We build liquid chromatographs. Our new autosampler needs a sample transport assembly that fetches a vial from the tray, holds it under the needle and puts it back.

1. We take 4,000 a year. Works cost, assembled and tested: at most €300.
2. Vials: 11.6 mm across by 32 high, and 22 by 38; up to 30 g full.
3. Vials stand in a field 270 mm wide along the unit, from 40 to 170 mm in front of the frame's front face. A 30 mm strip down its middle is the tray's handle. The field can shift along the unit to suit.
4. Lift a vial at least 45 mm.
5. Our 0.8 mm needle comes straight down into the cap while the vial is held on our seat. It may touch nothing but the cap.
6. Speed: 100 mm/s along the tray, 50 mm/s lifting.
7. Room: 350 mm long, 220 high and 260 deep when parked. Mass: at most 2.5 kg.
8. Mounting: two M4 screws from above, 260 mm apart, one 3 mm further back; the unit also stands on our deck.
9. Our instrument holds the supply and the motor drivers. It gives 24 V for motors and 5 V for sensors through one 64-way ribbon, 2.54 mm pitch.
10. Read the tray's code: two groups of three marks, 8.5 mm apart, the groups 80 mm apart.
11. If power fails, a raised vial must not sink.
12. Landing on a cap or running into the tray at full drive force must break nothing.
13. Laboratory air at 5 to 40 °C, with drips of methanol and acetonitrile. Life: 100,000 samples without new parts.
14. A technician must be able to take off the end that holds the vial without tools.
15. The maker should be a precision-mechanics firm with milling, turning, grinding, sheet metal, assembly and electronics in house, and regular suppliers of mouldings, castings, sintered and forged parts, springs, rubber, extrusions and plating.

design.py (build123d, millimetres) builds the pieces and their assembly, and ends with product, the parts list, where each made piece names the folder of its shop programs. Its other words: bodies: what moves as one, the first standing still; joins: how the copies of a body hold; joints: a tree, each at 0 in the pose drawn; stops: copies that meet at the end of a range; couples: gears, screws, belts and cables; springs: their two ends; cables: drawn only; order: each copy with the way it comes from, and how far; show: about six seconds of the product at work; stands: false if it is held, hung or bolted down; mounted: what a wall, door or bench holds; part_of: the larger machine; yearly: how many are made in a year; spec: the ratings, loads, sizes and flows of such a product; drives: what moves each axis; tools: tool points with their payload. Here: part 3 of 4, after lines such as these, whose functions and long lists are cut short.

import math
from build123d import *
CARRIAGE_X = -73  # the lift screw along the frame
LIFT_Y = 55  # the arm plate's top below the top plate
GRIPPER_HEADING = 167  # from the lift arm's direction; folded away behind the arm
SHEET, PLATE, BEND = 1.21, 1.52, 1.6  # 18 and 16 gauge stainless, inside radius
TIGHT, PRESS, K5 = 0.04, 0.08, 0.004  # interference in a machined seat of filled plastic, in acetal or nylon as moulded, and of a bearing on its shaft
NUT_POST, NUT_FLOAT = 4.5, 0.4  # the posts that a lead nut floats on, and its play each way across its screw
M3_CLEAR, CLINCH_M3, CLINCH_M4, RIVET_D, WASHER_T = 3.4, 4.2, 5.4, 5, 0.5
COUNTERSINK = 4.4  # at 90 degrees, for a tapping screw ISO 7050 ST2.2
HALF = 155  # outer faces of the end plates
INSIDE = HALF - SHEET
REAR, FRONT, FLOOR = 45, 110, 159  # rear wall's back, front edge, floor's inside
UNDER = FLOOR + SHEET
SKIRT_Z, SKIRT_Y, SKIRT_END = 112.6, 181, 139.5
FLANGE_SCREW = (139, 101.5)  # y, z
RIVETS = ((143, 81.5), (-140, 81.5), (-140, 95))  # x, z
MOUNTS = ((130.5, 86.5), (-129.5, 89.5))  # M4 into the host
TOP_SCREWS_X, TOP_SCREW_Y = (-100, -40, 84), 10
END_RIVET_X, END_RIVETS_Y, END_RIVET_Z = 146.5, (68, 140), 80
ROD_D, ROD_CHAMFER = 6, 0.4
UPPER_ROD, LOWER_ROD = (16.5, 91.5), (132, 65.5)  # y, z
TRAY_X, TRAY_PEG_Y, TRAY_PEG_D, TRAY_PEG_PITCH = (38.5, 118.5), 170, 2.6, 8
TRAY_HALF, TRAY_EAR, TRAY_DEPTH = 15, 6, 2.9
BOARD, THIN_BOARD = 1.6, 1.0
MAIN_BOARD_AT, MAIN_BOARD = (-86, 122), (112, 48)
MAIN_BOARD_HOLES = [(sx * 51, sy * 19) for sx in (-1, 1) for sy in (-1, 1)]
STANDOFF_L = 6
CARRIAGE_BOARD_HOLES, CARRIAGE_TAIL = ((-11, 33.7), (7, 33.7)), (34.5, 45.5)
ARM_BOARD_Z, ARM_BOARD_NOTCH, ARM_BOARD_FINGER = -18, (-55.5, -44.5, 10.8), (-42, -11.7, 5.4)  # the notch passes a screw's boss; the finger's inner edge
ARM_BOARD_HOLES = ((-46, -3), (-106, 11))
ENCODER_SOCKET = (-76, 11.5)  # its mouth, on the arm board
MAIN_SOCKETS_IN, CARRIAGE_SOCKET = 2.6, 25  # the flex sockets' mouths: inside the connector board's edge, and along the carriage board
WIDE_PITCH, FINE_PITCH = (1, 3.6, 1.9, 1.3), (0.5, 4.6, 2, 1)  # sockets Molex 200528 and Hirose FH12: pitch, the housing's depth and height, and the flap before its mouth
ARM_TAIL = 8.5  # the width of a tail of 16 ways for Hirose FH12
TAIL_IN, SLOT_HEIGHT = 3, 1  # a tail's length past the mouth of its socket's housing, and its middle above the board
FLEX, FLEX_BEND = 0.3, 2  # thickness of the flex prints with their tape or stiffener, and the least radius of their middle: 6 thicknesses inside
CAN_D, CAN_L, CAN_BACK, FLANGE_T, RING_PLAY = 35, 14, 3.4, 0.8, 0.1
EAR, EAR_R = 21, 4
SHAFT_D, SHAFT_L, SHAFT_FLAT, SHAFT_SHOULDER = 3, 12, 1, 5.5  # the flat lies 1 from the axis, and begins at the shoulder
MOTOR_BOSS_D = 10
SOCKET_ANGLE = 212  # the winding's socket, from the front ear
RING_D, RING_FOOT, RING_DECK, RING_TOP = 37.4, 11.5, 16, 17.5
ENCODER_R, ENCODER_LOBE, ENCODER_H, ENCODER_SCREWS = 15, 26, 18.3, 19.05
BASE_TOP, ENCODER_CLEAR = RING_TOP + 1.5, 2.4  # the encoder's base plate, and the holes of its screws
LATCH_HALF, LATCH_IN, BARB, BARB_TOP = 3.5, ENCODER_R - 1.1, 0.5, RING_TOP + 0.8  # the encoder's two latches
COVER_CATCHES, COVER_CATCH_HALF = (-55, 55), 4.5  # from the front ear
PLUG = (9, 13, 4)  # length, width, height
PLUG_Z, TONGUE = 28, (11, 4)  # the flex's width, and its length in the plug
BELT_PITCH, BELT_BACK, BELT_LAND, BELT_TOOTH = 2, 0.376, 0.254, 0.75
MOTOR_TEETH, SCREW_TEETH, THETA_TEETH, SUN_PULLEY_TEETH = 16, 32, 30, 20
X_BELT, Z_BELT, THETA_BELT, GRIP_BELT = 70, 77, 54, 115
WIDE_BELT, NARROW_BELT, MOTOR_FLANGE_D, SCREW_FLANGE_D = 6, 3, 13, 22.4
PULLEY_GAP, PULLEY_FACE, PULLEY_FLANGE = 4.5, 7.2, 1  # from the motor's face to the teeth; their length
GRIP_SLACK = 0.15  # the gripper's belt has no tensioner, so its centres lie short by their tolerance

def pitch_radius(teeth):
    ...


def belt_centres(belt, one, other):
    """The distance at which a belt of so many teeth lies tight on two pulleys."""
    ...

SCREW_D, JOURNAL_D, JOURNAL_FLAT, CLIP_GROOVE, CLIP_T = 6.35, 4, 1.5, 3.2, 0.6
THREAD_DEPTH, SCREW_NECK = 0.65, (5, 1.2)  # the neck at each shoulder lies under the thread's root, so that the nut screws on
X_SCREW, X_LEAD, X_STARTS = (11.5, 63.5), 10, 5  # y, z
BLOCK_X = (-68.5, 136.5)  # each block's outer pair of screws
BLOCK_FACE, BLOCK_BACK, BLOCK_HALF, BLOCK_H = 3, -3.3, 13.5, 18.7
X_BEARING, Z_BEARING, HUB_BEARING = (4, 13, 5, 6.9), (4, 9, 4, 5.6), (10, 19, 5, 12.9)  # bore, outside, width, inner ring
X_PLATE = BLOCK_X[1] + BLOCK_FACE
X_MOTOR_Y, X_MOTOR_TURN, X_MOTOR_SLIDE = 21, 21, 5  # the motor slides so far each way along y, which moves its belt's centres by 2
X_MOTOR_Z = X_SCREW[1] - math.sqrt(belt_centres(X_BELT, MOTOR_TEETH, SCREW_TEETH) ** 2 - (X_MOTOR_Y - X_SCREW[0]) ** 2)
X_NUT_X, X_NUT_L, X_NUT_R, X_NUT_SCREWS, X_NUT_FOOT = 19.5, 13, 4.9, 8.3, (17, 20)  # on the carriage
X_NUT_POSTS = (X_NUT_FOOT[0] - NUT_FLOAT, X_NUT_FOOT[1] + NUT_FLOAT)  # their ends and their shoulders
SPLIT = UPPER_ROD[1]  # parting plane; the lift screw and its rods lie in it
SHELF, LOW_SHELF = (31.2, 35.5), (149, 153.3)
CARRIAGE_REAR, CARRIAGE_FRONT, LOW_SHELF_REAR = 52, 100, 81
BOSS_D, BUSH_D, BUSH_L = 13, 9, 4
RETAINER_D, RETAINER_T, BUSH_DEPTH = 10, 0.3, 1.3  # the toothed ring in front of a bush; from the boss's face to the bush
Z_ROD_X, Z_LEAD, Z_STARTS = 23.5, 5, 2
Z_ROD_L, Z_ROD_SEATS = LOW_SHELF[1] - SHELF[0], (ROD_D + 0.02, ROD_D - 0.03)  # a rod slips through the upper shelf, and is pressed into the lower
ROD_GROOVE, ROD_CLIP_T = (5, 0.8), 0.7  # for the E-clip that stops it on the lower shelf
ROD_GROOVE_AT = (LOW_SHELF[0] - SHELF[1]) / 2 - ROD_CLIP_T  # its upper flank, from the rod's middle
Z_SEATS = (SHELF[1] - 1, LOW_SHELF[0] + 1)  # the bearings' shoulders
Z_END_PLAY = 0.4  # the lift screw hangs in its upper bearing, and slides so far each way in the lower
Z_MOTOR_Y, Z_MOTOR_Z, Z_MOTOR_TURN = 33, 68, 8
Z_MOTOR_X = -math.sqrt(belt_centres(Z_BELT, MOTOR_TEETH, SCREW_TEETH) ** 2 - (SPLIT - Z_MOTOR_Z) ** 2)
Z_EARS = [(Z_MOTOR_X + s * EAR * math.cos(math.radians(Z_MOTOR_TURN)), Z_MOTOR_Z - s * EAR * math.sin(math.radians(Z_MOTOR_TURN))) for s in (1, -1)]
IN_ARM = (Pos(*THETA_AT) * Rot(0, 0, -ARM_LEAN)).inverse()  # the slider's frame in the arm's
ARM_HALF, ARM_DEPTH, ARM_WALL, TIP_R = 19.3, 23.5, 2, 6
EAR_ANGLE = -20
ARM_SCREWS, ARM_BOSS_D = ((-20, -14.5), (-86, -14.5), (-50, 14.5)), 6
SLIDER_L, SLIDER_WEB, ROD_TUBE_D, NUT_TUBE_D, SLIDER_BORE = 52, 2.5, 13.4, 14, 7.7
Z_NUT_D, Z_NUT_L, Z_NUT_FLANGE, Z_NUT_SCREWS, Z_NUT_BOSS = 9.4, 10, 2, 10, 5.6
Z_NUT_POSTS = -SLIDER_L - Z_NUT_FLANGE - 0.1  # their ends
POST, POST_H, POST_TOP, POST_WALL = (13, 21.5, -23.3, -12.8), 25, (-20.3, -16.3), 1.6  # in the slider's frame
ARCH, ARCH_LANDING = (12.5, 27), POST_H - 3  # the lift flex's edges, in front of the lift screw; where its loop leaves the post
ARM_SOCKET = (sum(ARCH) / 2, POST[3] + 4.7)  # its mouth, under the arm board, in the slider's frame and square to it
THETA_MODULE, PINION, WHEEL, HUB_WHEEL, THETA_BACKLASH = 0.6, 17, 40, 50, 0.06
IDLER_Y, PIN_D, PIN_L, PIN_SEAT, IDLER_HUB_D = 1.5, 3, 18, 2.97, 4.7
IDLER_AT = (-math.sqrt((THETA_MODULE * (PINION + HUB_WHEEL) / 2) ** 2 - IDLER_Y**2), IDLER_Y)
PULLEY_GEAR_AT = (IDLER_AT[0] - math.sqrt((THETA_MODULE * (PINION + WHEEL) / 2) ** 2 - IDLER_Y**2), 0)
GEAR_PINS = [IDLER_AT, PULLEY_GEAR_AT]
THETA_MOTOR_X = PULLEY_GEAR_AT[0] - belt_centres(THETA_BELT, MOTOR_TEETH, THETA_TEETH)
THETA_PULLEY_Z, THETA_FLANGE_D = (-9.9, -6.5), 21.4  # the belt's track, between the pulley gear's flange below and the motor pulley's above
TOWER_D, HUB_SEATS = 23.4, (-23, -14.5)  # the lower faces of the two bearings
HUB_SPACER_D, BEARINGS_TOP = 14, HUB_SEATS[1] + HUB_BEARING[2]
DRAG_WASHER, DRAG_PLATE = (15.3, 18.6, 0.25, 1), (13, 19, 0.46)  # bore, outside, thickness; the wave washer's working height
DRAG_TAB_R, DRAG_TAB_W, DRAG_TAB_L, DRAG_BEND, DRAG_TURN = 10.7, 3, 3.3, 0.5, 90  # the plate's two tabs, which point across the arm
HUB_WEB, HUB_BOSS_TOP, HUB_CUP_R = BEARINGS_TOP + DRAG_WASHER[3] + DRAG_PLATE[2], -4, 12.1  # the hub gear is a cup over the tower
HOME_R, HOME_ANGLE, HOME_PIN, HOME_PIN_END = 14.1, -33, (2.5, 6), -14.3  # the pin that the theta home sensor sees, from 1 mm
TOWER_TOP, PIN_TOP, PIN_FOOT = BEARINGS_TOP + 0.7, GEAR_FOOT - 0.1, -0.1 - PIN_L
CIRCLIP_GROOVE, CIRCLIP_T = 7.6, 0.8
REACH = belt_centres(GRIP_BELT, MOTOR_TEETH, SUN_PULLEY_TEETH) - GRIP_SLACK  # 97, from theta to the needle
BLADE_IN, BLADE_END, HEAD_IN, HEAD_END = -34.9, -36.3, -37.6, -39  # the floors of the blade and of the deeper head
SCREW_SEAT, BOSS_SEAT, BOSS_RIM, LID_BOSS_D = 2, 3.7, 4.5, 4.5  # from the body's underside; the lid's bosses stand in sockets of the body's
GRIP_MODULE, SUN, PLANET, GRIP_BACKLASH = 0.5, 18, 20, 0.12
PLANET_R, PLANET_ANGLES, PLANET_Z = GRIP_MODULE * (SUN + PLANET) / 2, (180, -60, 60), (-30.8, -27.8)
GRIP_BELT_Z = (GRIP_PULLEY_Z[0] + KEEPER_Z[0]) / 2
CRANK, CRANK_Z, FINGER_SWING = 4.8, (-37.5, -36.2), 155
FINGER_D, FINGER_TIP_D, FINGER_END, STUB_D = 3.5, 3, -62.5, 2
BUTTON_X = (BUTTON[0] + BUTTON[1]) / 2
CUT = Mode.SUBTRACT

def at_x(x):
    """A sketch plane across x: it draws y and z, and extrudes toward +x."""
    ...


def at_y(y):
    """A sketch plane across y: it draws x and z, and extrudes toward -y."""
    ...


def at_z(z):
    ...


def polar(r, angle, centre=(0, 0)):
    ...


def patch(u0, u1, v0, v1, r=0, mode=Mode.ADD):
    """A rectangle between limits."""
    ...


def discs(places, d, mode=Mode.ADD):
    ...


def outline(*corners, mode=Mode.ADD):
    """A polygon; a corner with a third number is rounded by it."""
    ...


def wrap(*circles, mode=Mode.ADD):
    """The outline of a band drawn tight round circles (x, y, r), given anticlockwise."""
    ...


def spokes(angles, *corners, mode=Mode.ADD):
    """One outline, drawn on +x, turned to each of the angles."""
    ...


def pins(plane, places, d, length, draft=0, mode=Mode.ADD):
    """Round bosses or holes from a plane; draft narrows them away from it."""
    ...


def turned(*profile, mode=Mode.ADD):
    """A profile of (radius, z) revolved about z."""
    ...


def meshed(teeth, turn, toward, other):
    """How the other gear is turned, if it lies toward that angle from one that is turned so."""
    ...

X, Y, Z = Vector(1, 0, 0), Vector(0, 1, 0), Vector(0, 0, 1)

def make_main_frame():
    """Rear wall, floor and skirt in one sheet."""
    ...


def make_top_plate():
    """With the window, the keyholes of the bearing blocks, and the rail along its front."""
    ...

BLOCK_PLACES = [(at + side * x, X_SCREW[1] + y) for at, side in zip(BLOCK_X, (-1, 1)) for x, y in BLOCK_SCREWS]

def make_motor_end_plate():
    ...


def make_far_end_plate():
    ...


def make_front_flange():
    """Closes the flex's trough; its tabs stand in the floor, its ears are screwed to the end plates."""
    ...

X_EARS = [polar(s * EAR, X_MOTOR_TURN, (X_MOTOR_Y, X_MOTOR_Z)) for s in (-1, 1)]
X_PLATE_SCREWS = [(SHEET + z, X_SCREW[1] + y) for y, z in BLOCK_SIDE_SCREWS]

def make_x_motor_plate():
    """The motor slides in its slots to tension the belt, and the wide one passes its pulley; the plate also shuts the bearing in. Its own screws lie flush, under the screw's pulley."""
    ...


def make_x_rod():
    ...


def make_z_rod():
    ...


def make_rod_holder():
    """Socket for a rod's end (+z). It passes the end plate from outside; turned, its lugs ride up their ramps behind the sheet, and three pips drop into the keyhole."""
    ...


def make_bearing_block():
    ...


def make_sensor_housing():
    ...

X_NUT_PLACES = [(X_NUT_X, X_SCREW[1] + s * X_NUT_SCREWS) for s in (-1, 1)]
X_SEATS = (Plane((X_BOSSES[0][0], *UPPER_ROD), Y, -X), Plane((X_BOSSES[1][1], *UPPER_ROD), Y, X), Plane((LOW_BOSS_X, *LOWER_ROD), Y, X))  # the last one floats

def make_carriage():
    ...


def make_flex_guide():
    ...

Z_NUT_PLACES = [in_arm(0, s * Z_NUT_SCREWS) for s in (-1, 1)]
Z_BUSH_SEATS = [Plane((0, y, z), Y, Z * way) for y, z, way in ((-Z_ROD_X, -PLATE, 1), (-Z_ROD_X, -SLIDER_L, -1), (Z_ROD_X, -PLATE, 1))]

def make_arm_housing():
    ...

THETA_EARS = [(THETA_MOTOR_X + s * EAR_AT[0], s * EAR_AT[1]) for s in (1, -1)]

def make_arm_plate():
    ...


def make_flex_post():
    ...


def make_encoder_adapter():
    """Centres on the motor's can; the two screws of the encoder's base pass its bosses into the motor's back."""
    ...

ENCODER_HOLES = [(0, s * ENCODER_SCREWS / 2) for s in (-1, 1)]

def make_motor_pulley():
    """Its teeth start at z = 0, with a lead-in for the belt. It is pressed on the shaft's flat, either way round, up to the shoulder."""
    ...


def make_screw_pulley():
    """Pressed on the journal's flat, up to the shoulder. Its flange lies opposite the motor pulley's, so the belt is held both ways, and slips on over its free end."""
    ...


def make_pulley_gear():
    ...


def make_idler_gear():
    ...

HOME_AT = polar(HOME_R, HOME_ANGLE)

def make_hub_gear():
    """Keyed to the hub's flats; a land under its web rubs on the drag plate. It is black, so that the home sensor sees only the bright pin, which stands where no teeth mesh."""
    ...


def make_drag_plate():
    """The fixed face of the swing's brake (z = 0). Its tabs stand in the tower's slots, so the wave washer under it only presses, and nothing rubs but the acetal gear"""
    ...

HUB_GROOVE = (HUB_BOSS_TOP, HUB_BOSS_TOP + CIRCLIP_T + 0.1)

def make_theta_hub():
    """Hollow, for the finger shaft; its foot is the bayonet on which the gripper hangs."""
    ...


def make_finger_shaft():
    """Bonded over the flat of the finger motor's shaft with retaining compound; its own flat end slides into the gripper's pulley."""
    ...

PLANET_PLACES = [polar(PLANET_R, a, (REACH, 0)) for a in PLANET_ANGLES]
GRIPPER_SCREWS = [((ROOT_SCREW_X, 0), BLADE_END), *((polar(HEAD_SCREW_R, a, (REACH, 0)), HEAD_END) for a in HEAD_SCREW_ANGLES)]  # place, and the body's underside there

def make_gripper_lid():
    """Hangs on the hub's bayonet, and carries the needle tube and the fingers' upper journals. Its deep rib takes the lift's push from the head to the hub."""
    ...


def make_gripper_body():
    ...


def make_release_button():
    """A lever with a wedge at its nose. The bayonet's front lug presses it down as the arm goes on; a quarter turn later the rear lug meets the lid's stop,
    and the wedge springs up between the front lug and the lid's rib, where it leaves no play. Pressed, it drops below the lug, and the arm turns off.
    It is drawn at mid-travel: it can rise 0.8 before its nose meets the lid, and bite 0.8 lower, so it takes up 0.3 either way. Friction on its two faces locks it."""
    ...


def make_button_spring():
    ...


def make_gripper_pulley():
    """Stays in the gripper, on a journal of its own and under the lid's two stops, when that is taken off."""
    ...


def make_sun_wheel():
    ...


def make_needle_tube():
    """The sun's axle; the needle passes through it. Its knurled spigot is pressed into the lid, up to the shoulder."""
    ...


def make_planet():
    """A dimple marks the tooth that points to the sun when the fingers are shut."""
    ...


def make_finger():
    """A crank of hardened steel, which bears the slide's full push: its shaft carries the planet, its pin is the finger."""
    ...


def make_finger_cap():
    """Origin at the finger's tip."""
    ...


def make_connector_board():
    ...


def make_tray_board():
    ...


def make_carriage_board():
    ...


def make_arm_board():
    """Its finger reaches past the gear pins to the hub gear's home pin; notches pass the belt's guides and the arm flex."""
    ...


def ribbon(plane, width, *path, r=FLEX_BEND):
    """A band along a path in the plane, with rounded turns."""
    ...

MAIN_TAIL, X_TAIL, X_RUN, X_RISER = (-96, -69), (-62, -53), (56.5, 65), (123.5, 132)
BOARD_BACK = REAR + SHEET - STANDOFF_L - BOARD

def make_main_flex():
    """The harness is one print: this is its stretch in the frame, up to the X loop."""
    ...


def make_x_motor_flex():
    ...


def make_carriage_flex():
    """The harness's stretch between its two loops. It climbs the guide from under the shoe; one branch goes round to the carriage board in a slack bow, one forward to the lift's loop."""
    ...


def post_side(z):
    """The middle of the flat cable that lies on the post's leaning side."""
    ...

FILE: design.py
def make_arm_flex():
    """The harness's end. It narrows down the post, passes the plate's open slot and the board's notch, and goes square into its socket over the floor's window; in the slider's frame."""
    (middle, mouth), foot, slot = ARM_SOCKET, post_side(0), ARM_BOARD_Z - SLOT_HEIGHT
    with BuildPart() as flex:
        ribbon(at_x(ARCH[0]), ARCH[1] - ARCH[0], (post_side(ARCH_LANDING), ARCH_LANDING), (foot, 0), (foot, slot), (mouth + TAIL_IN, slot))
        with BuildSketch(at_y(0)):
            for edge, way in zip(ARCH, (-1, 1)):
                outline((edge, 9), (middle + way * ARM_TAIL / 2, 3), (middle + way * ARM_TAIL / 2, -ARM_DEPTH), (edge, -ARM_DEPTH))
        extrude(amount=-POST[2], mode=CUT)
    return flex.part


def plug_mouth(centre_x, across=0, out=0):
    """A point of the arm's plan at the open end of an encoder's plug."""
    return polar(across, EAR_ANGLE + 90, polar(ENCODER_LOBE - 2 + PLUG[0] + out, EAR_ANGLE + 180, (centre_x, 0)))


def make_encoder_flex():
    """Stands along the arm's side, with a tongue to each encoder's plug and pads for each motor's lead.
    From the arm's tip its tracks are: the finger motor's phases, its encoder's four pins in their own order, the theta encoder's likewise, and the theta motor's phases."""
    side = ARM_HALF
    with BuildPart() as flex:
        with BuildSketch(at_y(side + FLEX)):
            outline((-31, PLUG_Z), (-31, 12, 3), (-42, -PLATE, 3), (-104, -PLATE, 2), (-104, PLUG_Z), (-96.5, PLUG_Z), (-96.5, 15, 2), (-52, 15, 2), (-46, PLUG_Z))
        extrude(amount=FLEX)
        with BuildSketch(at_z(PLUG_Z - FLEX)):
            for x, (a, b), out in ((0, (-31, -46), 6), (THETA_MOTOR_X, (-96.5, -104), 4)):
                half, inside = TONGUE[0] / 2, -TONGUE[1]
                outline(plug_mouth(x, -half, inside), plug_mouth(x, half, inside), plug_mouth(x, half, 0.3), (a, side + FLEX), (b, side + FLEX), (*plug_mouth(x, -half, out), 1))
        extrude(amount=FLEX)
        x, mouth = ENCODER_SOCKET  # its tail passes under the plate, through the notch in the housing's rim
        outer, inner, sill, slot = side + FLEX / 2, side - 2 * FLEX_BEND, -PLATE - FLEX_BEND - 0.1, ARM_BOARD_Z + THIN_BOARD + SLOT_HEIGHT
        ribbon(at_x(x - ARM_TAIL / 2), ARM_TAIL, (outer, 5), (outer, sill), (inner, sill), (inner, slot), (mouth - TAIL_IN, slot))
    return flex.part


# ---------------------------------------------------------------- bought parts
def make_motor():
    with BuildPart() as motor:
        with BuildSketch():
            wrap((EAR, 0, EAR_R), (0, 0, CAN_D / 2 + 0.2), (-EAR, 0, EAR_R), (0, 0, CAN_D / 2 + 0.2))
            with Locations((EAR, 0), (-EAR, 0)):
                SlotCenterToCenter(1.2, 3.2, mode=CUT)  # the motor slides here to tension its belt
        extrude(amount=FLANGE_T)
        r = CAN_D / 2
        turned((0, -1.5), (MOTOR_BOSS_D / 2, -1.5), (MOTOR_BOSS_D / 2, FLANGE_T), (r, FLANGE_T), (r, 6.8), (r - 0.3, 7.1), (r, 7.4), (r, CAN_L - 0.3), (r - 0.3, CAN_L), (4, CAN_L), (4, CAN_L + 1), (0, CAN_L + 1))
        pins(at_z(2), [(0, 0)], 21.4, CAN_L - CAN_BACK - 2, mode=CUT)
        pins(at_z(CAN_L), ENCODER_HOLES, 2, -CAN_BACK, mode=CUT)
        pins(at_z(-2), [(0, 0)], SHAFT_D + 0.06, CAN_L + 4, mode=CUT)
        with BuildSketch(at_z(3)):  # notch for the winding's plug
            with Locations(Rot(0, 0, SOCKET_ANGLE)):
                patch(r - 1.5, r + 1, -3.5, 3.5)
        extrude(amount=8, mode=CUT)
    return motor.part


def make_motor_plug():
    """In the motor's frame."""
    with BuildPart() as plug:
        with BuildSketch(at_z(3)):
            with Locations(Rot(0, 0, SOCKET_ANGLE)):
                patch(CAN_D / 2 - 1.5, CAN_D / 2 + 4, -3.5 - TIGHT / 2, 3.5 + TIGHT / 2)
        extrude(amount=8)
        with BuildSketch(at_z(11)):
            with Locations(Rot(0, 0, SOCKET_ANGLE)):
                patch(RING_D / 2 + 0.5, CAN_D / 2 + 4, -2.5, 2.5)
        extrude(amount=4.5)
    return plug.part


def make_motor_rotor():
    r, back = SHAFT_D / 2, CAN_L - CAN_BACK
    with BuildPart() as rotor:
        turned((0, -SHAFT_L), (r - 0.3, -SHAFT_L), (r, 0.3 - SHAFT_L), (r, 2.05), (10.2, 2.05), (10.2, back - 0.3), (4, back - 0.3), (4, back - 0.05), (r, back - 0.05), (r, 28.7), (r - 0.3, 29), (0, 29))
        with BuildSketch(at_z(-SHAFT_L)):
            patch(SHAFT_FLAT, SHAFT_D, -SHAFT_D, SHAFT_D)
        extrude(amount=SHAFT_L - SHAFT_SHOULDER, mode=CUT)
    return rotor.part


def encoder_outline():
    wrap((0, 0, ENCODER_R), (1 - ENCODER_LOBE, ENCODER_R - 1.05, 1), (1 - ENCODER_LOBE, 1.05 - ENCODER_R, 1))


def make_encoder_base():
    """Screwed on first, from above; the encoder's latches hook under its edges."""
    with BuildPart() as base:
        with BuildSketch(at_z(RING_TOP)):
            encoder_outline()
            Circle(3.1, mode=CUT)
            discs(ENCODER_HOLES, ENCODER_CLEAR, CUT)
        extrude(amount=BASE_TOP - RING_TOP)
        for inside, top in ((LATCH_IN - 0.05, BASE_TOP), (LATCH_IN - BARB - 0.1, BARB_TOP)):
            with BuildSketch(at_z(RING_TOP)):
                for side in (-1, 1):
                    patch(-LATCH_HALF - 0.1, LATCH_HALF + 0.1, side * inside, side * (ENCODER_R + 1))
            extrude(amount=top - RING_TOP, mode=CUT)
    return base.part

def make_encoder():
    """In the motor's frame; the lobe points to -x."""
    top, foot, root = RING_TOP + ENCODER_H, RING_TOP + 0.1, RING_TOP + 12
    with BuildPart() as encoder:
        with BuildSketch(at_z(RING_TOP)):
            encoder_outline()
        extrude(amount=ENCODER_H)
        chamfer(encoder.edges().group_by(Axis.Z)[-1], 0.7)
        with BuildSketch(at_z(top)):  # the hub's cap with its slot, and the label's field
            Circle(8.3)
            Circle(7.6, mode=CUT)
            patch(-0.6, 0.6, -4.8, 4.8)
            patch(-23, -13, -9, 9, 1)
            discs([(10.8, 0), (-3, 10.8), (-3, -10.8)], 1.8)
        extrude(amount=-0.6, mode=CUT)
        for z, depth, half, deep in ((top, -2, COVER_CATCH_HALF, 2), (top - 3.5, -1.2, COVER_CATCH_HALF, 1.1), (top - 4.7, -4.5, 0.3, 0.4), (top - 9.2, -1.2, 0.6, 1.5)):  # the cover's catches, each over a seam and a hole for its key
            with BuildSketch(at_z(z)):
                spokes(COVER_CATCHES, (ENCODER_R - deep, -half), (ENCODER_R + 1, -half), (ENCODER_R + 1, half), (ENCODER_R - deep, half))
            extrude(amount=depth, mode=CUT)
        with BuildSketch(at_z(top)):  # the recess along the lobe's end
            patch(-ENCODER_LOBE, 2 - ENCODER_LOBE, -11, 11)
        extrude(amount=-1.5, mode=CUT)
        with BuildSketch(at_x(-ENCODER_LOBE)):
            patch(-PLUG[1] / 2, PLUG[1] / 2, PLUG_Z - PLUG[2] / 2, PLUG_Z + PLUG[2] / 2)
        extrude(amount=2, mode=CUT)
        pins(at_z(RING_TOP), [(0, 0)], 6.2, 13, mode=CUT)
        pins(at_z(22.9), [(0, 0)], 23, 6.2, mode=CUT)
        pins(at_z(BASE_TOP), ENCODER_HOLES, 4.6, 2, mode=CUT)
        for margin, z in ((ENCODER_LOBE, BASE_TOP), (0.5, root)):  # all but the two latches ends on the base; slits set them free
            with BuildSketch(at_z(RING_TOP)):
                for side in (-1, 1):
                    patch(-LATCH_HALF - margin, LATCH_HALF + margin, side * max(LATCH_IN - 2 * margin, 0), side * (ENCODER_R + 1))
                    patch(-LATCH_HALF, LATCH_HALF, side * LATCH_IN, side * (ENCODER_R + 1), mode=CUT)
            extrude(amount=z - RING_TOP, mode=CUT)
        with BuildSketch(at_x(-LATCH_HALF)):
            for side in (-1, 1):
                outline((side * LATCH_IN, foot), (side * LATCH_IN, BARB_TOP), (side * (LATCH_IN - BARB), BARB_TOP))
        extrude(amount=2 * LATCH_HALF)
    return encoder.part


def make_code_wheel():
    with BuildPart() as wheel:
        turned((SHAFT_D / 2 - 0.01, 21), (3, 21), (3, 23), (11, 23), (11, 23.3), (3, 23.3), (3, 29), (SHAFT_D / 2 - 0.01, 29))
    return wheel.part


def make_encoder_plug():
    with BuildPart() as plug:
        with BuildSketch(at_x(2 - ENCODER_LOBE)):
            patch(-(PLUG[1] + TIGHT) / 2, (PLUG[1] + TIGHT) / 2, PLUG_Z - PLUG[2] / 2, PLUG_Z + PLUG[2] / 2)
        extrude(amount=-PLUG[0])
        with BuildSketch(at_x(2 - ENCODER_LOBE - PLUG[0])):  # the flex's tongue is crimped in here
            patch(-TONGUE[0] / 2, TONGUE[0] / 2, PLUG_Z - FLEX, PLUG_Z)
        extrude(amount=TONGUE[1], mode=CUT)
    return plug.part


def flex_socket(ways, pitch, depth, high, flap):
    """Stands on its board (z = 0), with its flap shut on the tail, which goes in along y from the origin"""
    half = (ways + 1) * pitch / 2
    with BuildPart() as socket:
        with BuildSketch():
            patch(-half - 1.3, half + 1.3, 0, depth)
        extrude(amount=high)
        with BuildSketch(at_z(high)):
            patch(-half - 1.2, half + 1.2, -flap, 0)
        extrude(amount=SLOT_HEIGHT + FLEX / 2 - high)
        with BuildSketch():  # its legs
            with Locations((0, depth)), GridLocations(pitch, 0, ways, 1):
                Rectangle(0.2, 1.4)
        extrude(amount=0.2)
        with BuildSketch(at_z(SLOT_HEIGHT)):
            patch(-half - 0.05, half + 0.05, 0, TAIL_IN + FLEX / 2)
        extrude(amount=FLEX / 2, both=True, mode=CUT)
    return socket.part


def make_main_socket():
    return flex_socket(26, *WIDE_PITCH)


def make_x_socket():
    return flex_socket(8, *WIDE_PITCH)


def make_carriage_socket():
    return flex_socket(10, *WIDE_PITCH)


def make_arm_socket():
    return flex_socket(16, *FINE_PITCH)


def timing_belt(teeth, one, other, width, slack=0):
    """Round pulleys at the origin and on +x; the teeth that lie in the pulleys' grooves are left out."""
    span, r1, r2 = belt_centres(teeth, one, other) - slack, pitch_radius(one), pitch_radius(other)
    lean = math.asin((r1 - r2) / span)
    with BuildPart() as belt:
        with BuildSketch():
            wrap((0, 0, r1 + BELT_BACK), (span, 0, r2 + BELT_BACK))
            wrap((0, 0, r1 - BELT_LAND), (span, 0, r2 - BELT_LAND), mode=CUT)
            for side in (-1, 1):
                with Locations(Pos(*polar(r1 - BELT_LAND, side * (90 - math.degrees(lean)))) * Rot(0, 0, -side * math.degrees(lean))):
                    with Locations(*[(s, 0) for s in range(4, int(span * math.cos(lean)) - 4, BELT_PITCH)]):
                        Polygon(*[(x, side * y) for x, y in ((-0.68, 0.1), (-0.45, -0.5), (0, -BELT_TOOTH), (0.45, -0.5), (0.68, 0.1))[::side]], align=None)
        extrude(amount=width / 2, both=True)
    return belt.part


def make_x_belt():
    return timing_belt(X_BELT, MOTOR_TEETH, SCREW_TEETH, WIDE_BELT)


def make_z_belt():
    return timing_belt(Z_BELT, MOTOR_TEETH, SCREW_TEETH, WIDE_BELT)


def make_theta_belt():
    return timing_belt(THETA_BELT, MOTOR_TEETH, THETA_TEETH, NARROW_BELT)


def make_gripper_belt():
    return timing_belt(GRIP_BELT, MOTOR_TEETH, SUN_PULLEY_TEETH, NARROW_BELT, GRIP_SLACK)


def lead_screw(length, lead, starts, width, flat_from, end_play=0):
    """Rolled thread from neck to neck, between two shoulders (z = 0 and length); the pulley's journal is at -z. With end play, the far journal slides in its bearing, before a clip."""
    r, root, j, groove, neck = SCREW_D / 2, SCREW_D / 2 - THREAD_DEPTH, JOURNAL_D / 2, CLIP_GROOVE / 2, SCREW_NECK[0] / 2
    step, edges = 360 / starts, []
    for turn in (k * step for k in range(starts)):
        edges.append(Edge.make_three_point_arc(*(polar(r, turn + f * step) for f in (-0.15, 0, 0.15))))
        edges.append(Edge.make_three_point_arc(polar(r, turn + 0.15 * step), polar(root, turn + 0.5 * step), polar(r, turn + 0.85 * step)))
    first, last, end = SCREW_NECK[1], length - SCREW_NECK[1], -flat_from - PULLEY_FLANGE - PULLEY_FACE
    turns, rest = divmod(last - first, lead)
    thread = lambda run: Solid.extrude_linear_with_rotation(Face(Wire(edges)), (0, 0, 0), (0, 0, run), 360 * run / lead)
    with BuildPart() as screw:
        with Locations(*[(0, 0, first + k * lead) for k in range(int(turns))]):
            add(thread(lead))
        with Locations((0, 0, last - rest)):
            add(thread(rest))
        turned((0, end), (j - 0.3, end), (j, end + 0.3), (j, -width - CLIP_T - 0.05), (groove, -width - CLIP_T - 0.05), (groove, -width), (j, -width), (j, 0), (neck, 0), (neck, first), (0, first))
        tip, far = length + width + 2 * end_play, j - 0.005 if end_play else j
        clip = [(groove, tip), (groove, tip + CLIP_T + 0.05), (far, tip + CLIP_T + 0.05), (far, tip + 1.3), (far - 0.3, tip + 1.6), (0, tip + 1.6)] if end_play else [(far - 0.3, tip + 0.3), (0, tip + 0.3)]
        turned((0, last), (neck, last), (neck, length), (far, length), (far, tip), *clip)
        with BuildSketch(at_z(end)):
            patch(JOURNAL_FLAT, JOURNAL_D, -JOURNAL_D, JOURNAL_D)
        extrude(amount=-flat_from - end, mode=CUT)
    return screw.part


X_SHOULDERS = (BLOCK_X[0] - BLOCK_FACE + X_BEARING[2], X_PLATE - X_BEARING[2])


def make_x_screw():
    return lead_screw(X_SHOULDERS[1] - X_SHOULDERS[0], X_LEAD, X_STARTS, X_BEARING[2], X_BEARING[2] + PULLEY_GAP - PULLEY_FLANGE)


def make_z_screw():
    return lead_screw(Z_SEATS[1] - Z_SEATS[0] - Z_END_PLAY, Z_LEAD, Z_STARTS, Z_BEARING[2], Z_SEATS[0] - Z_MOTOR_Y + PULLEY_GAP - PULLEY_FLANGE, Z_END_PLAY)


def make_x_nut():
    """Block nut on a foot; the screw runs along x, the foot lies toward +y. Its slots fit the carriage's posts along the screw, and float across it."""
    foot, reach = [y - X_SCREW[0] for y in X_NUT_FOOT], X_NUT_SCREWS + 4.2
    with BuildPart() as nut:
        with BuildSketch(at_x(0)):
            Circle(X_NUT_R)
            patch(0, foot[1], -X_NUT_R, X_NUT_R)
            patch(*foot, -reach, reach)
            Circle(SCREW_D / 2 + 0.06, mode=CUT)
        extrude(amount=X_NUT_L / 2, both=True)
        with BuildSketch(at_y(foot[1])):
            with Locations(*[(0, s * X_NUT_SCREWS) for s in (-1, 1)]):
                SlotCenterToCenter(2 * NUT_FLOAT, NUT_POST + 0.02, rotation=90)
        extrude(amount=foot[1] - foot[0], mode=CUT)
    return nut.part


def make_z_nut():
    """Flanged nut. The arm rests on its flange (z = 0), whose wide holes let it follow the screw."""
    with BuildPart() as nut:
        pins(Plane.XY, [(0, 0)], Z_NUT_D, Z_NUT_L)
        with BuildSketch():
            wrap((0, Z_NUT_SCREWS, 4.2), (0, 0, 6.5), (0, -Z_NUT_SCREWS, 4.2), (0, 0, 6.5))
            discs([(0, s * Z_NUT_SCREWS) for s in (-1, 1)], NUT_POST + 2 * NUT_FLOAT, CUT)
        extrude(amount=-Z_NUT_FLANGE)
        pins(at_z(Z_NUT_L), [(0, 0)], SCREW_D + 0.12, -Z_NUT_L - Z_NUT_FLANGE, mode=CUT)
    return nut.part


def ring(bore, outside, low, high):
    with BuildPart() as part:
        turned((bore / 2, low), (outside / 2, low), (outside / 2, high), (bore / 2, high))
    return part.part


def make_x_bearing_inner():
    return ring(X_BEARING[0], X_BEARING[3], 0, X_BEARING[2])


def make_z_bearing_inner():
    return ring(Z_BEARING[0], Z_BEARING[3], 0, Z_BEARING[2])


def make_hub_bearing_inner():
    return ring(HUB_BEARING[0], HUB_BEARING[3], 0, HUB_BEARING[2])


def outer_ring(bore, outside, width, inner):
    """With its shields, which lie 0.3 below the faces."""
    a, b, c = inner / 2 + 0.03, (outside - (inner - bore)) / 2, outside / 2
    with BuildPart() as part:
        turned((a, 0.3), (b, 0.3), (b, 0), (c, 0), (c, width), (b, width), (b, width - 0.3), (a, width - 0.3))
    return part.part


def make_x_bearing_outer():
    return outer_ring(*X_BEARING)


def make_z_bearing_outer():
    return outer_ring(*Z_BEARING)


def make_hub_bearing_outer():
    return outer_ring(*HUB_BEARING)


def make_bush():
    r, outside = ROD_D / 2 + 0.015, BUSH_D / 2
    with BuildPart() as bush:
        turned((r, -BUSH_L), (outside, -BUSH_L), (outside, 0), (r, 0))
        chamfer(bush.edges().filter_by(GeomType.CIRCLE), 0.2)
    return bush.part


def make_retainer():
    """Its six teeth bite into the counterbore."""
    with BuildPart() as retainer:
        with BuildSketch():
            Circle(RETAINER_D / 2 + TIGHT)
            with PolarLocations(RETAINER_D / 2 + 0.2, 6):
                Circle(1, mode=CUT)
            Circle(3.55, mode=CUT)
        extrude(amount=RETAINER_T)
    return retainer.part


def make_hub_spacer():
    return ring(HUB_BEARING[0] + 0.1, HUB_SPACER_D, HUB_SEATS[0] + HUB_BEARING[2], HUB_SEATS[1])


def make_drag_washer():
    """Three waves, at their working height; free, it is 1.9 high."""
    bore, outside, t, high = DRAG_WASHER
    rims = [Edge.make_spline([(*polar(d / 2, a), (high - t) / 2 * (1 + math.cos(math.radians(3 * a)))) for a in range(0, 360, 10)], periodic=True) for d in (bore, outside)]
    with BuildPart() as washer:
        extrude(Face.make_surface_from_curves(*rims), amount=t, dir=Z)
    return washer.part


def e_ring(groove, outside, t):
    gap = 0.42 * groove
    with BuildPart() as clip:
        with BuildSketch():
            Circle(outside / 2)
            Circle(groove / 2, mode=CUT)
            outline((0, -gap), (0.37 * groove, -gap), (outside / 2 + 0.5, -0.69 * groove), (outside / 2 + 0.5, 0.69 * groove), (0.37 * groove, gap), (0, gap), mode=CUT)
        extrude(amount=t)
    return clip.part


def make_e_clip():
    return e_ring(CLIP_GROOVE, 7, CLIP_T)


def make_rod_clip():
    return e_ring(ROD_GROOVE[0], 11, ROD_CLIP_T)


def make_circlip():
    inner = CIRCLIP_GROOVE / 2
    with BuildPart() as clip:
        with BuildSketch():
            discs([(0, 0.3)], 2 * inner + 2.4)
            for side in (-1, 1):
                patch(side * 0.9, side * 3.3, -2.3, -6.2, 0.6)
            Circle(inner, mode=CUT)
            patch(-0.9, 0.9, 0, -8, mode=CUT)
            discs([(-2.1, -5.1), (2.1, -5.1)], 1.2, CUT)
        extrude(amount=CIRCLIP_T)
    return clip.part


def dowel(d, length):
    with BuildPart() as pin:
        pins(Plane.XY, [(0, 0)], d, length)
        chamfer(pin.edges().filter_by(GeomType.CIRCLE), d / 10)
    return pin.part


def make_gear_pin():
    return dowel(PIN_D, PIN_L)


def make_home_pin():
    return dowel(*HOME_PIN)


def cross_recess(top, head, depth):
    with BuildSketch(at_z(top)) as cross:
        Rectangle(0.5 * head, 0.13 * head)
        Rectangle(0.13 * head, 0.5 * head)
    extrude(cross.sketch, amount=-depth, mode=CUT)


def pan_screw(d, length, head, high, point=0):
    """Cross-recessed pan head; a tapping screw has a point."""
    tip = (0.1 * d, 0.8 * d) if point else (0.38 * d, 0.12 * d)
    with BuildPart() as screw:
        turned((0, -length), (tip[0], -length), (d / 2, tip[1] - length), (d / 2, 0), (head / 2, 0), (head / 2, 0.45 * high), (0.44 * head, 0.78 * high), (0.29 * head, high), (0, high))
        cross_recess(high, head, 0.6 * high)
    return screw.part


FLUSH_SCREW = (2.2, 6.5, 3.8)  # thread, length, head


def make_countersunk_screw():
    """Its origin is in the face that it lies flush with."""
    d, length, head = FLUSH_SCREW
    with BuildPart() as screw:
        turned((0, -length), (0.1 * d, -length), (d / 2, 0.8 * d - length), (d / 2, (d - COUNTERSINK) / 2), (head / 2, (head - COUNTERSINK) / 2), (head / 2, 0), (0, 0))
        cross_recess(0, head, 0.8)
    return screw.part


def make_frame_screw():
    return pan_screw(3, 5, 5.6, 2.4)


def make_motor_screw():
    return pan_screw(3, 4, 5.6, 2.4)


def make_hexagon_screw():
    with BuildPart() as screw:
        with BuildSketch():
            RegularPolygon(5.5 / 2, 6, major_radius=False)
        extrude(amount=2)
        turned((0, -4), (1.15, -4), (1.5, -3.65), (1.5, 0), (0, 0))
    return screw.part


def make_slide_screw():
    return pan_screw(3, 6, 5.6, 2.4)


def make_encoder_screw():
    return pan_screw(2, 8, 4, 1.6)


def make_tapping_screw():
    return pan_screw(2.9, 9.5, 5.5, 2.4, True)


def make_black_screw():
    return pan_screw(2.9, 9.5, 5.5, 2.4, True)


def make_small_screw():
    return pan_screw(2.2, 6.5, 4.2, 1.8, True)


def make_long_small_screw():
    return pan_screw(2.2, 9.5, 4.2, 1.8, True)


def make_washer():
    return ring(3.2, 7, 0, WASHER_T)


def make_small_washer():
    return ring(2.7, 6, 0, WASHER_T)


def make_square_nut():
    """Its flat lies against the motor's can, which keeps it from turning."""
    with BuildPart() as nut:
        with BuildSketch():
            Rectangle(5.5, 5.5)
            Circle(1.5, mode=CUT)
        extrude(amount=2.4)
    return nut.part


def clinch_nut(d, shank, body, high):
    with BuildPart() as nut:
        turned((d / 2, -0.9), (shank / 2, -0.9), (shank / 2, 0), (body / 2, 0), (body / 2, high), (d / 2, high))
    return nut.part


def make_clinch_nut():
    return clinch_nut(3, CLINCH_M3, 6.3, 1.5)


def make_mounting_nut():
    return clinch_nut(4, CLINCH_M4, 7.9, 2)


def make_standoff():
    return ring(3, CLINCH_M3, 0, STANDOFF_L)


def make_flush_rivet():
    # as pressed, with its head and groove sunk in the two sheets
    with BuildPart() as rivet:
        Cylinder(RIVET_D / 2 + TIGHT, 2 * SHEET)
        chamfer(rivet.edges().filter_by(GeomType.CIRCLE), 0.15)
    return rivet.part


# ---------------------------------------------------------------- places
def facing(point, z, x=None):
    """A place at a point, with its z (and its x) along the given ways."""
    return Plane(origin=point, z_dir=z, x_dir=x).location


def heading(a, b):
    return math.degrees(math.atan2(b[1] - a[1], b[0] - a[0]))


CARRIAGE = Pos(CARRIAGE_X, 0, 0)
SLIDER = facing((CARRIAGE_X, LIFT_Y, SPLIT), -Y, Z)
ARM = SLIDER * IN_ARM.inverse()
GRIPPER = ARM * Rot(0, 0, GRIPPER_HEADING)

X_MOTOR = facing((X_PLATE, X_MOTOR_Y, X_MOTOR_Z), -X, (0, *polar(-1, X_MOTOR_TURN)))
Z_MOTOR = CARRIAGE * facing((Z_MOTOR_X, Z_MOTOR_Y, Z_MOTOR_Z), Y, -X) * Rot(0, 0, Z_MOTOR_TURN)
THETA_MOTOR = ARM * Pos(THETA_MOTOR_X, 0) * Rot(0, 0, EAR_ANGLE)
FINGER_MOTOR = ARM * Rot(0, 0, EAR_ANGLE)
MOTORS = (X_MOTOR, Z_MOTOR, THETA_MOTOR, FINGER_MOTOR)

# the theta motor's pulley sits the other way up, so that it drops into its belt
MOTOR_PULLEYS = (X_MOTOR * Pos(0, 0, -PULLEY_GAP), Z_MOTOR * Pos(0, 0, -PULLEY_GAP), THETA_MOTOR * Pos(0, 0, -SHAFT_SHOULDER - PULLEY_FLANGE - PULLEY_FACE) * Rot(180, 0, 0))
X_SCREW_PLACE = facing((X_SHOULDERS[1], *X_SCREW), -X, Z)
Z_SCREW_PLACE = facing((CARRIAGE_X, Z_SEATS[0], SPLIT), Y, Z)
X_BEARINGS = (facing((X_SHOULDERS[0], *X_SCREW), -X), facing((X_SHOULDERS[1], *X_SCREW), X))
Z_BEARINGS = (facing((CARRIAGE_X, Z_SEATS[0], SPLIT), -Y), facing((CARRIAGE_X, Z_SEATS[1], SPLIT), Y))
BELT_MIDDLE = PULLEY_GAP + PULLEY_FACE / 2
TRAYS = [Pos(x, TRAY_PEG_Y, SKIRT_Z - SHEET) for x in TRAY_X]
MAIN_BOARD_PLACE = facing((*MAIN_BOARD_AT, BOARD_BACK + BOARD), -Z, X)
MAIN_SOCKETS = [(sum(tail) / 2 - MAIN_BOARD_AT[0], MAIN_SOCKETS_IN - MAIN_BOARD[1] / 2) for tail in (MAIN_TAIL, X_TAIL)]  # their mouths, on the connector board
ARM_SOCKETS = (SLIDER * facing((*ARM_SOCKET, ARM_BOARD_Z), -Z, -X), ARM * facing((*ENCODER_SOCKET, ARM_BOARD_Z + THIN_BOARD), Z, -X))

IDLER_TURN = meshed(HUB_WHEEL, GRIPPER_HEADING, heading((0, 0), IDLER_AT), PINION)
PULLEY_GEAR_TURN = meshed(WHEEL, IDLER_TURN, heading(IDLER_AT, PULLEY_GEAR_AT), PINION)
FINGERS = [GRIPPER * Pos(*place) * Rot(0, 0, angle + 180) for place, angle in zip(PLANET_PLACES, PLANET_ANGLES)]
SUN_PLACE = GRIPPER * Pos(REACH, 0) * Rot(0, 0, meshed(PLANET, 0, 0, SUN))

# the frame's screws, where their heads bear, with their clinch nuts two sheets further in
FRAME_SCREWS = [*[facing((x, TOP_SCREW_Y, REAR - SHEET), -Z) for x in TOP_SCREWS_X],
                *[facing((s * HALF, *FLANGE_SCREW), X * s) for s in (1, -1)]]

# the screws that are slackened to tension the X and Z belts, where their washers bear
SLIDE_SCREWS = [*(facing((X_PLATE + PLATE, *ear), X) for ear in X_EARS), *(CARRIAGE * facing((x, SHELF[0], z), -Y) for x, z in Z_EARS)]
# the ends of the lead nuts' posts, where washers keep the nuts on
NUT_POSTS = [*(CARRIAGE * facing((x, X_NUT_POSTS[0], z), -Y) for x, z in X_NUT_PLACES), *(ARM * facing((*place, Z_NUT_POSTS), -Z) for place in Z_NUT_PLACES)]
BUSH_SEATS = [*(CARRIAGE * seat.location for seat in X_SEATS), *(SLIDER * seat.location for seat in Z_BUSH_SEATS)]
Z_RODS = [CARRIAGE * facing((s * Z_ROD_X, SHELF[0] + Z_ROD_L / 2, SPLIT), Y, -Z) for s in (1, -1)]
HOLDERS = [facing((s * INSIDE, *rod), X * -s, Y) for s in (1, -1) for rod in (UPPER_ROD, LOWER_ROD)]

if __name__ == "__main__":
    rod_holder, block, sensor_housing, tray_board = make_rod_holder(), make_bearing_block(), make_sensor_housing(), make_tray_board()
    x_rod, z_rod, bush, retainer, rod_clip = make_x_rod(), make_z_rod(), make_bush(), make_retainer(), make_rod_clip()
    motor, rotor, motor_plug, adapter = make_motor(), make_motor_rotor(), make_motor_plug(), make_encoder_adapter()
    encoder_base, encoder, code_wheel, encoder_plug = make_encoder_base(), make_encoder(), make_code_wheel(), make_encoder_plug()
    motor_pulley, screw_pulley, gear_pin, e_clip = make_motor_pulley(), make_screw_pulley(), make_gear_pin(), make_e_clip()
    x_inner, x_outer, z_inner, z_outer = make_x_bearing_inner(), make_x_bearing_outer(), make_z_bearing_inner(), make_z_bearing_outer()
    hub_inner, hub_outer = make_hub_bearing_inner(), make_hub_bearing_outer()
    planet, finger, finger_cap = make_planet(), make_finger(), make_finger_cap()
    frame_screw, motor_screw, slide_screw, encoder_screw = make_frame_screw(), make_motor_screw(), make_slide_screw(), make_encoder_screw()
    tapping_screw, black_screw, small_screw, long_small_screw = make_tapping_screw(), make_black_screw(), make_small_screw(), make_long_small_screw()
    countersunk_screw, arm_socket, mounting_nut = make_countersunk_screw(), make_arm_socket(), make_mounting_nut()
    washer, small_washer, nut, clinch, standoff, rivet = make_washer(), make_small_washer(), make_square_nut(), make_clinch_nut(), make_standoff(), make_flush_rivet()
    assembly = Compound(children=[
        Location() * make_main_frame(),  # Main frame-1
        Location() * make_top_plate(),  # Top plate-1
        Location() * make_motor_end_plate(),  # Motor end plate-1
        Location() * make_far_end_plate(),  # Far end plate-1
        Location() * make_front_flange(),  # Front flange-1
        Pos(X_PLATE, 0, 0) * make_x_motor_plate(),  # X motor plate-1
        *[facing((0, *rod), X) * x_rod for rod in (UPPER_ROD, LOWER_ROD)],  # X rod
        *[place * rod_holder for place in HOLDERS],  # Rod holder
        *[facing((x, SHEET, X_SCREW[1]), Y, X * s) * block for x, s in zip(BLOCK_X, (-1, 1))],  # Bearing block
        *[place * sensor_housing for place in TRAYS],  # Sensor housing
        *[place * Pos(0, 0, -TRAY_DEPTH - THIN_BOARD) * tray_board for place in TRAYS],  # Tray board
        MAIN_BOARD_PLACE * make_connector_board(),  # Connector board-1
        MAIN_BOARD_PLACE * Pos(*MAIN_SOCKETS[0], BOARD) * make_main_socket(),  # Main socket-1
        MAIN_BOARD_PLACE * Pos(*MAIN_SOCKETS[1], BOARD) * make_x_socket(),  # X socket-1
        Location() * make_main_flex(),  # Main flex-1
        Location() * make_x_motor_flex(),  # X motor flex-1
        X_SCREW_PLACE * make_x_screw(),  # X screw-1
        CARRIAGE * Pos(X_NUT_X, *X_SCREW) * make_x_nut(),  # X nut-1
        *[place * x_inner for place in X_BEARINGS],  # X bearing inner
        *[place * x_outer for place in X_BEARINGS],  # X bearing outer
        facing((X_PLATE + BELT_MIDDLE, X_MOTOR_Y, X_MOTOR_Z), X, (0, X_SCREW[0] - X_MOTOR_Y, X_SCREW[1] - X_MOTOR_Z)) * make_x_belt(),  # X belt-1
        CARRIAGE * make_carriage(),  # Carriage-1
        CARRIAGE * make_flex_guide(),  # Flex guide-1
        CARRIAGE * make_carriage_flex(),  # Carriage flex-1
        CARRIAGE * Pos(0, 0, CARRIAGE_REAR - BOARD) * make_carriage_board(),  # Carriage board-1
        CARRIAGE * facing((CARRIAGE_SOCKET, sum(CARRIAGE_TAIL) / 2, CARRIAGE_REAR - BOARD), -Z, -Y) * make_carriage_socket(),  # Carriage socket-1
        *[seat * Pos(0, 0, -BUSH_DEPTH) * bush for seat in BUSH_SEATS],  # Bush
        *[seat * Pos(0, 0, -BUSH_DEPTH) * retainer for seat in BUSH_SEATS],  # Retainer
        *[place * z_rod for place in Z_RODS],  # Z rod
        *[place * Pos(0, 0, ROD_GROOVE_AT) * rod_clip for place in Z_RODS],  # Rod clip
        Z_SCREW_PLACE * make_z_screw(),  # Z screw-1
        SLIDER * Pos(0, 0, -SLIDER_L) * make_z_nut(),  # Z nut-1
        *[place * z_inner for place in Z_BEARINGS],  # Z bearing inner
        *[place * z_outer for place in Z_BEARINGS],  # Z bearing outer
        CARRIAGE * facing((Z_MOTOR_X, Z_MOTOR_Y - BELT_MIDDLE, Z_MOTOR_Z), Y, (-Z_MOTOR_X, 0, SPLIT - Z_MOTOR_Z)) * make_z_belt(),  # Z belt-1
        X_SCREW_PLACE * Pos(0, 0, -X_BEARING[2] - PULLEY_GAP) * screw_pulley,  # Screw pulley-1
        Z_SCREW_PLACE * Pos(0, 0, Z_MOTOR_Y - PULLEY_GAP - Z_SEATS[0]) * screw_pulley,  # Lift pulley-1
        facing((X_PLATE, *X_SCREW), X, Z) * e_clip,  # E-clip-1
        *[facing((CARRIAGE_X, y + s * Z_BEARING[2], SPLIT), Y * s, -Z) * e_clip for y, s in ((Z_SEATS[0], -1), (Z_SEATS[1] + Z_END_PLAY, 1))],  # E-clip
        *[place * motor for place in MOTORS],  # Motor
        *[place * rotor for place in MOTORS],  # Motor rotor
        *[place * motor_plug for place in MOTORS],  # Motor plug
        *[place * motor_pulley for place in MOTOR_PULLEYS],  # Motor pulley
        *[place * adapter for place in MOTORS],  # Encoder adapter
        *[place * encoder_base for place in MOTORS],  # Encoder base
        *[place * encoder for place in MOTORS],  # Encoder
        *[place * code_wheel for place in MOTORS],  # Code wheel
        *[place * encoder_plug for place in MOTORS],  # Encoder plug
        ARM * make_arm_housing(),  # Arm housing-1
        ARM * make_arm_plate(),  # Arm plate-1
        ARM * Pos(0, 0, ARM_BOARD_Z) * make_arm_board(),  # Arm board-1
        *[place * arm_socket for place in ARM_SOCKETS],  # Arm socket
        SLIDER * make_flex_post(),  # Flex post-1
        SLIDER * make_arm_flex(),  # Arm flex-1
        ARM * make_encoder_flex(),  # Encoder flex-1
        *[ARM * Pos(*place, PIN_FOOT) * gear_pin for place in GEAR_PINS],  # Gear pin
        ARM * Pos(THETA_MOTOR_X, 0, sum(THETA_PULLEY_Z) / 2) * make_theta_belt(),  # Theta belt-1
        ARM * Pos(*PULLEY_GEAR_AT) * Rot(0, 0, PULLEY_GEAR_TURN) * make_pulley_gear(),  # Pulley gear-1
        ARM * Pos(*IDLER_AT) * Rot(0, 0, IDLER_TURN) * make_idler_gear(),  # Idler gear-1
        *[ARM * Pos(0, 0, z) * hub_inner for z in HUB_SEATS],  # Hub bearing inner
        *[ARM * Pos(0, 0, z) * hub_outer for z in HUB_SEATS],  # Hub bearing outer
        ARM * make_hub_spacer(),  # Hub spacer-1
        ARM * Pos(0, 0, BEARINGS_TOP) * make_drag_washer(),  # Drag washer-1
        ARM * Pos(0, 0, HUB_WEB) * Rot(0, 0, DRAG_TURN) * make_drag_plate(),  # Drag plate-1
        GRIPPER * make_hub_gear(),  # Hub gear-1
        GRIPPER * Pos(*HOME_AT, HOME_PIN_END) * make_home_pin(),  # Home pin-1
        GRIPPER * make_theta_hub(),  # Theta hub-1
        GRIPPER * Pos(0, 0, HUB_GROOVE[0]) * make_circlip(),  # Circlip-1
        FINGER_MOTOR * make_finger_shaft(),  # Finger shaft-1

        FINGER_MOTOR * make_gripper_pulley(),  # Gripper pulley-1
        GRIPPER * make_gripper_lid(),  # Gripper lid-1
        GRIPPER * make_gripper_body(),  # Gripper body-1
        GRIPPER * make_release_button(),  # Release button-1
        GRIPPER * Pos(BUTTON_X, 0, BLADE_IN) * make_button_spring(),  # Button spring-1
        GRIPPER * Pos(0, 0, GRIP_BELT_Z) * make_gripper_belt(),  # Gripper belt-1
        GRIPPER * Pos(REACH, 0) * make_needle_tube(),  # Needle tube-1
        SUN_PLACE * make_sun_wheel(),  # Sun wheel-1
        *[place * planet for place in FINGERS],  # Planet
        *[place * finger for place in FINGERS],  # Finger
        *[place * Pos(CRANK, 0, FINGER_END) * finger_cap for place in FINGERS],  # Finger cap
        *[place * frame_screw for place in FRAME_SCREWS],  # Frame screw
        *[MAIN_BOARD_PLACE * Pos(*hole, BOARD) * frame_screw for hole in MAIN_BOARD_HOLES],  # Frame screw
        *[place * Pos(0, 0, -2 * SHEET) * Rot(180, 0, 0) * clinch for place in FRAME_SCREWS],  # Clinch nut
        *[ARM * facing((*place, -PLATE), -Z) * clinch for place in THETA_EARS],  # Clinch nut
        *[facing((x, SHEET, z), Y) * mounting_nut for x, z in MOUNTS],  # Mounting nut
        *[MAIN_BOARD_PLACE * Pos(*hole, -STANDOFF_L) * standoff for hole in MAIN_BOARD_HOLES],  # Standoff
        *[facing((x, 0, z), Y) * rivet for x, z in RIVETS],  # Flush rivet
        *[Pos(s * END_RIVET_X, y, REAR) * rivet for s in (1, -1) for y in END_RIVETS_Y],  # Flush rivet
        *[facing((s * END_RIVET_X, UNDER, END_RIVET_Z), Y) * rivet for s in (1, -1)],  # Flush rivet
        *[facing((x, 0, z), -Y) * tapping_screw for x, z in BLOCK_PLACES if x in BLOCK_X],  # Tapping screw
        *[ARM * Pos(*place) * tapping_screw for place in ARM_SCREWS],  # Tapping screw
        FINGER_MOTOR * Pos(EAR, 0, FLANGE_T) * tapping_screw,  # Tapping screw-8
        *[facing((x, 0, z), -Y) * black_screw for x, z in BLOCK_PLACES if x not in BLOCK_X],  # Black screw
        *[place * Pos(x, 0, FLANGE_T) * motor_screw for place, x in ((THETA_MOTOR, EAR), (FINGER_MOTOR, -EAR))],  # Motor screw
        THETA_MOTOR * Pos(-EAR, 0, FLANGE_T) * Rot(0, 0, 30) * make_hexagon_screw(),  # Hexagon screw-1
        *[seat * Pos(0, 0, WASHER_T) * slide_screw for seat in SLIDE_SCREWS],  # Slide screw
        *[seat * washer for seat in SLIDE_SCREWS],  # Washer
        *[place * Pos(s * EAR, 0, FLANGE_T) * nut for place in (X_MOTOR, Z_MOTOR) for s in (1, -1)],  # Square nut
        *[place * Pos(*hole, BASE_TOP) * encoder_screw for place in MOTORS for hole in ENCODER_HOLES],  # Encoder screw
        *[facing((X_PLATE + PLATE, *place), X) * countersunk_screw for place in X_PLATE_SCREWS],  # Countersunk screw
        *[CARRIAGE * facing((*hole, CARRIAGE_REAR - BOARD), -Z) * small_screw for hole in CARRIAGE_BOARD_HOLES],  # Small screw
        *[ARM * Pos(*hole, ARM_BOARD_Z + THIN_BOARD) * small_screw for hole in ARM_BOARD_HOLES],  # Small screw
        *[GRIPPER * facing((*place, z + SCREW_SEAT), -Z) * small_screw for place, z in GRIPPER_SCREWS],  # Small screw
        *[post * small_washer for post in NUT_POSTS],  # Small washer
        *[post * Pos(0, 0, WASHER_T) * long_small_screw for post in NUT_POSTS],  # Long small screw
    ])


# ---------------------------------------------------------------- product
UP, DOWN = -Y, Y  # as installed
STAINLESS, BRIGHT = "stainless steel 304", "stainless steel"
BEIGE, BLACK, NATURAL, AMBER = "#d9d2c5 plastic", "black plastic", "#eeeae0 plastic", "#a8480f plastic"


def listed(vector):
    return [round(v, 4) for v in vector]


def spot(place, *point):
    return listed((place * Pos(*point)).position)


def along(place, *way):
    return listed((place * Pos(*way)).position - place.position)


def copies(name, first=1, last=None):
    return [f"{name}-{k}" for k in range(first, (last or first) + 1)]


def ones(*names):
    return [f"{name}-1" for name in names]


def made(name, material, finish, **more):
    return {name: {"folder": name.lower().replace(" ", "_"), "material": material, "finish": finish, **more}}


def tapped(d, pitch, places, start, end):
    return [{"male": False, "d": d, "pitch": pitch, "from": [*place, start], "to": [*place, end]} for place in places]


def belt(teeth, width, finish, grams):
    return {"bought": f"timing belt GT2, {width} wide, endless, {teeth * BELT_PITCH} long, {teeth} teeth", "material": "rubber", "finish": finish, "flexible": True, "grams": grams}


def flat_cable(ways, grams):
    # A flex house etches these to drawing, as the shop makes rigid boards only. Their tracks lie side by side on one layer, and join the sockets pin for pin
    return {"bought": f"polyimide flat flex cable, etched to drawing, one layer, {ways}, 0.5 A each", "material": "polyimide", "finish": AMBER, "flexible": True, "grams": grams}


def socket(kind, ways, pitch, grams):
    return {"bought": f"flex socket {kind}, {ways} ways at {pitch} mm, flip lock, surface mount, 0.5 A", "material": "PPS-GF40", "finish": NATURAL, "grams": grams}


MOTOR = "stepper motor, two-phase permanent magnet, 35 mm can, 24 V 0.3 A, 20 mN m running, 45 mN m holding, shaft with flat"
ENCODER = "optical encoder 30 x 41 x 18, 500 lines, 5 V 20 mA"
# All its sockets make contact on their board's side. The copper faces the connector board and the carriage board, and is turned away from the arm board.
HARNESS = "one print with both rolling loops (0.15 thick there), 26 ways that fork into 10 and 16, the tail of 16 bared from the back and stiffened on the copper's side"
X_SET = f"lead screw {SCREW_D} x {X_LEAD}, {X_STARTS} starts, coated, with machined ends and polymer nut"
Z_SET = f"lead screw {SCREW_D} x {Z_LEAD}, {Z_STARTS} starts, with machined ends and polymer nut"

PIECES = {
    **made("Main frame", STAINLESS, BRIGHT),
    **made("Top plate", STAINLESS, BRIGHT),
    **made("Motor end plate", STAINLESS, BRIGHT),
    **made("Far end plate", STAINLESS, BRIGHT),
    **made("Front flange", STAINLESS, BRIGHT),
    **made("X motor plate", STAINLESS, BRIGHT),
    **made("Arm plate", STAINLESS, BRIGHT),
    **made("X rod", "hardened shaft steel", "chrome"),
    **made("Z rod", "hardened shaft steel", "chrome"),
    **made("Theta hub", "stainless steel 303", BRIGHT),
    **made("Finger shaft", "stainless steel 303", BRIGHT),
    **made("Needle tube", "stainless steel 303", BRIGHT),
    **made("Button spring", STAINLESS, BRIGHT),
    **made("Rod holder", "acetal (POM)", BLACK),
    **made("Bearing block", "PBT-GF30", BLACK),
    **made("Sensor housing", "PBT-GF30", BLACK, set=True),
    **made("Carriage", "PBT-GF30", BEIGE),
    **made("Flex guide", "PBT-GF30", BEIGE, set=True),
    **made("Arm housing", "PBT-GF30", BEIGE),
    **made("Flex post", "PBT-GF30", BEIGE, set=True),
    **made("Encoder adapter", "PBT-GF30", BLACK),
    **made("Motor pulley", "acetal (POM)", BLACK),
    **made("Screw pulley", "acetal (POM)", BLACK),
    **made("Lift pulley", "acetal (POM)", NATURAL, folder="screw_pulley"),
    **made("Pulley gear", "acetal (POM)", NATURAL),
    **made("Idler gear", "PA6-GF30", NATURAL),
    **made("Hub gear", "acetal (POM)", BLACK),
    **made("Gripper lid", "PBT-GF30", BEIGE),
    **made("Gripper body", "PBT-GF30", BEIGE),
    **made("Release button", "PBT-GF30", BEIGE),
    **made("Gripper pulley", "acetal (POM)", NATURAL),
    **made("Sun wheel", "acetal (POM)", NATURAL),
    **made("Planet", "PA6", NATURAL),
    **made("Finger", "stainless steel 420", "blackened steel"),
    **made("Finger cap", "silicone", "#9fb0c4 plastic"),
    **made("Connector board", "FR4", "green plastic"),
    **made("Tray board", "FR4", "green plastic"),
    **made("Carriage board", "FR4", "green plastic"),
    **made("Arm board", "FR4", "green plastic"),
    **made("Drag plate", STAINLESS, BRIGHT),
    "Motor": {"bought": MOTOR, "material": "steel", "finish": "zinc steel", "grams": 62, "threads": tapped(2, 0.4, ENCODER_HOLES, CAN_L, CAN_L - CAN_BACK)},
    "Motor rotor": {"bought": MOTOR, "material": "steel", "finish": BRIGHT, "grams": 16},
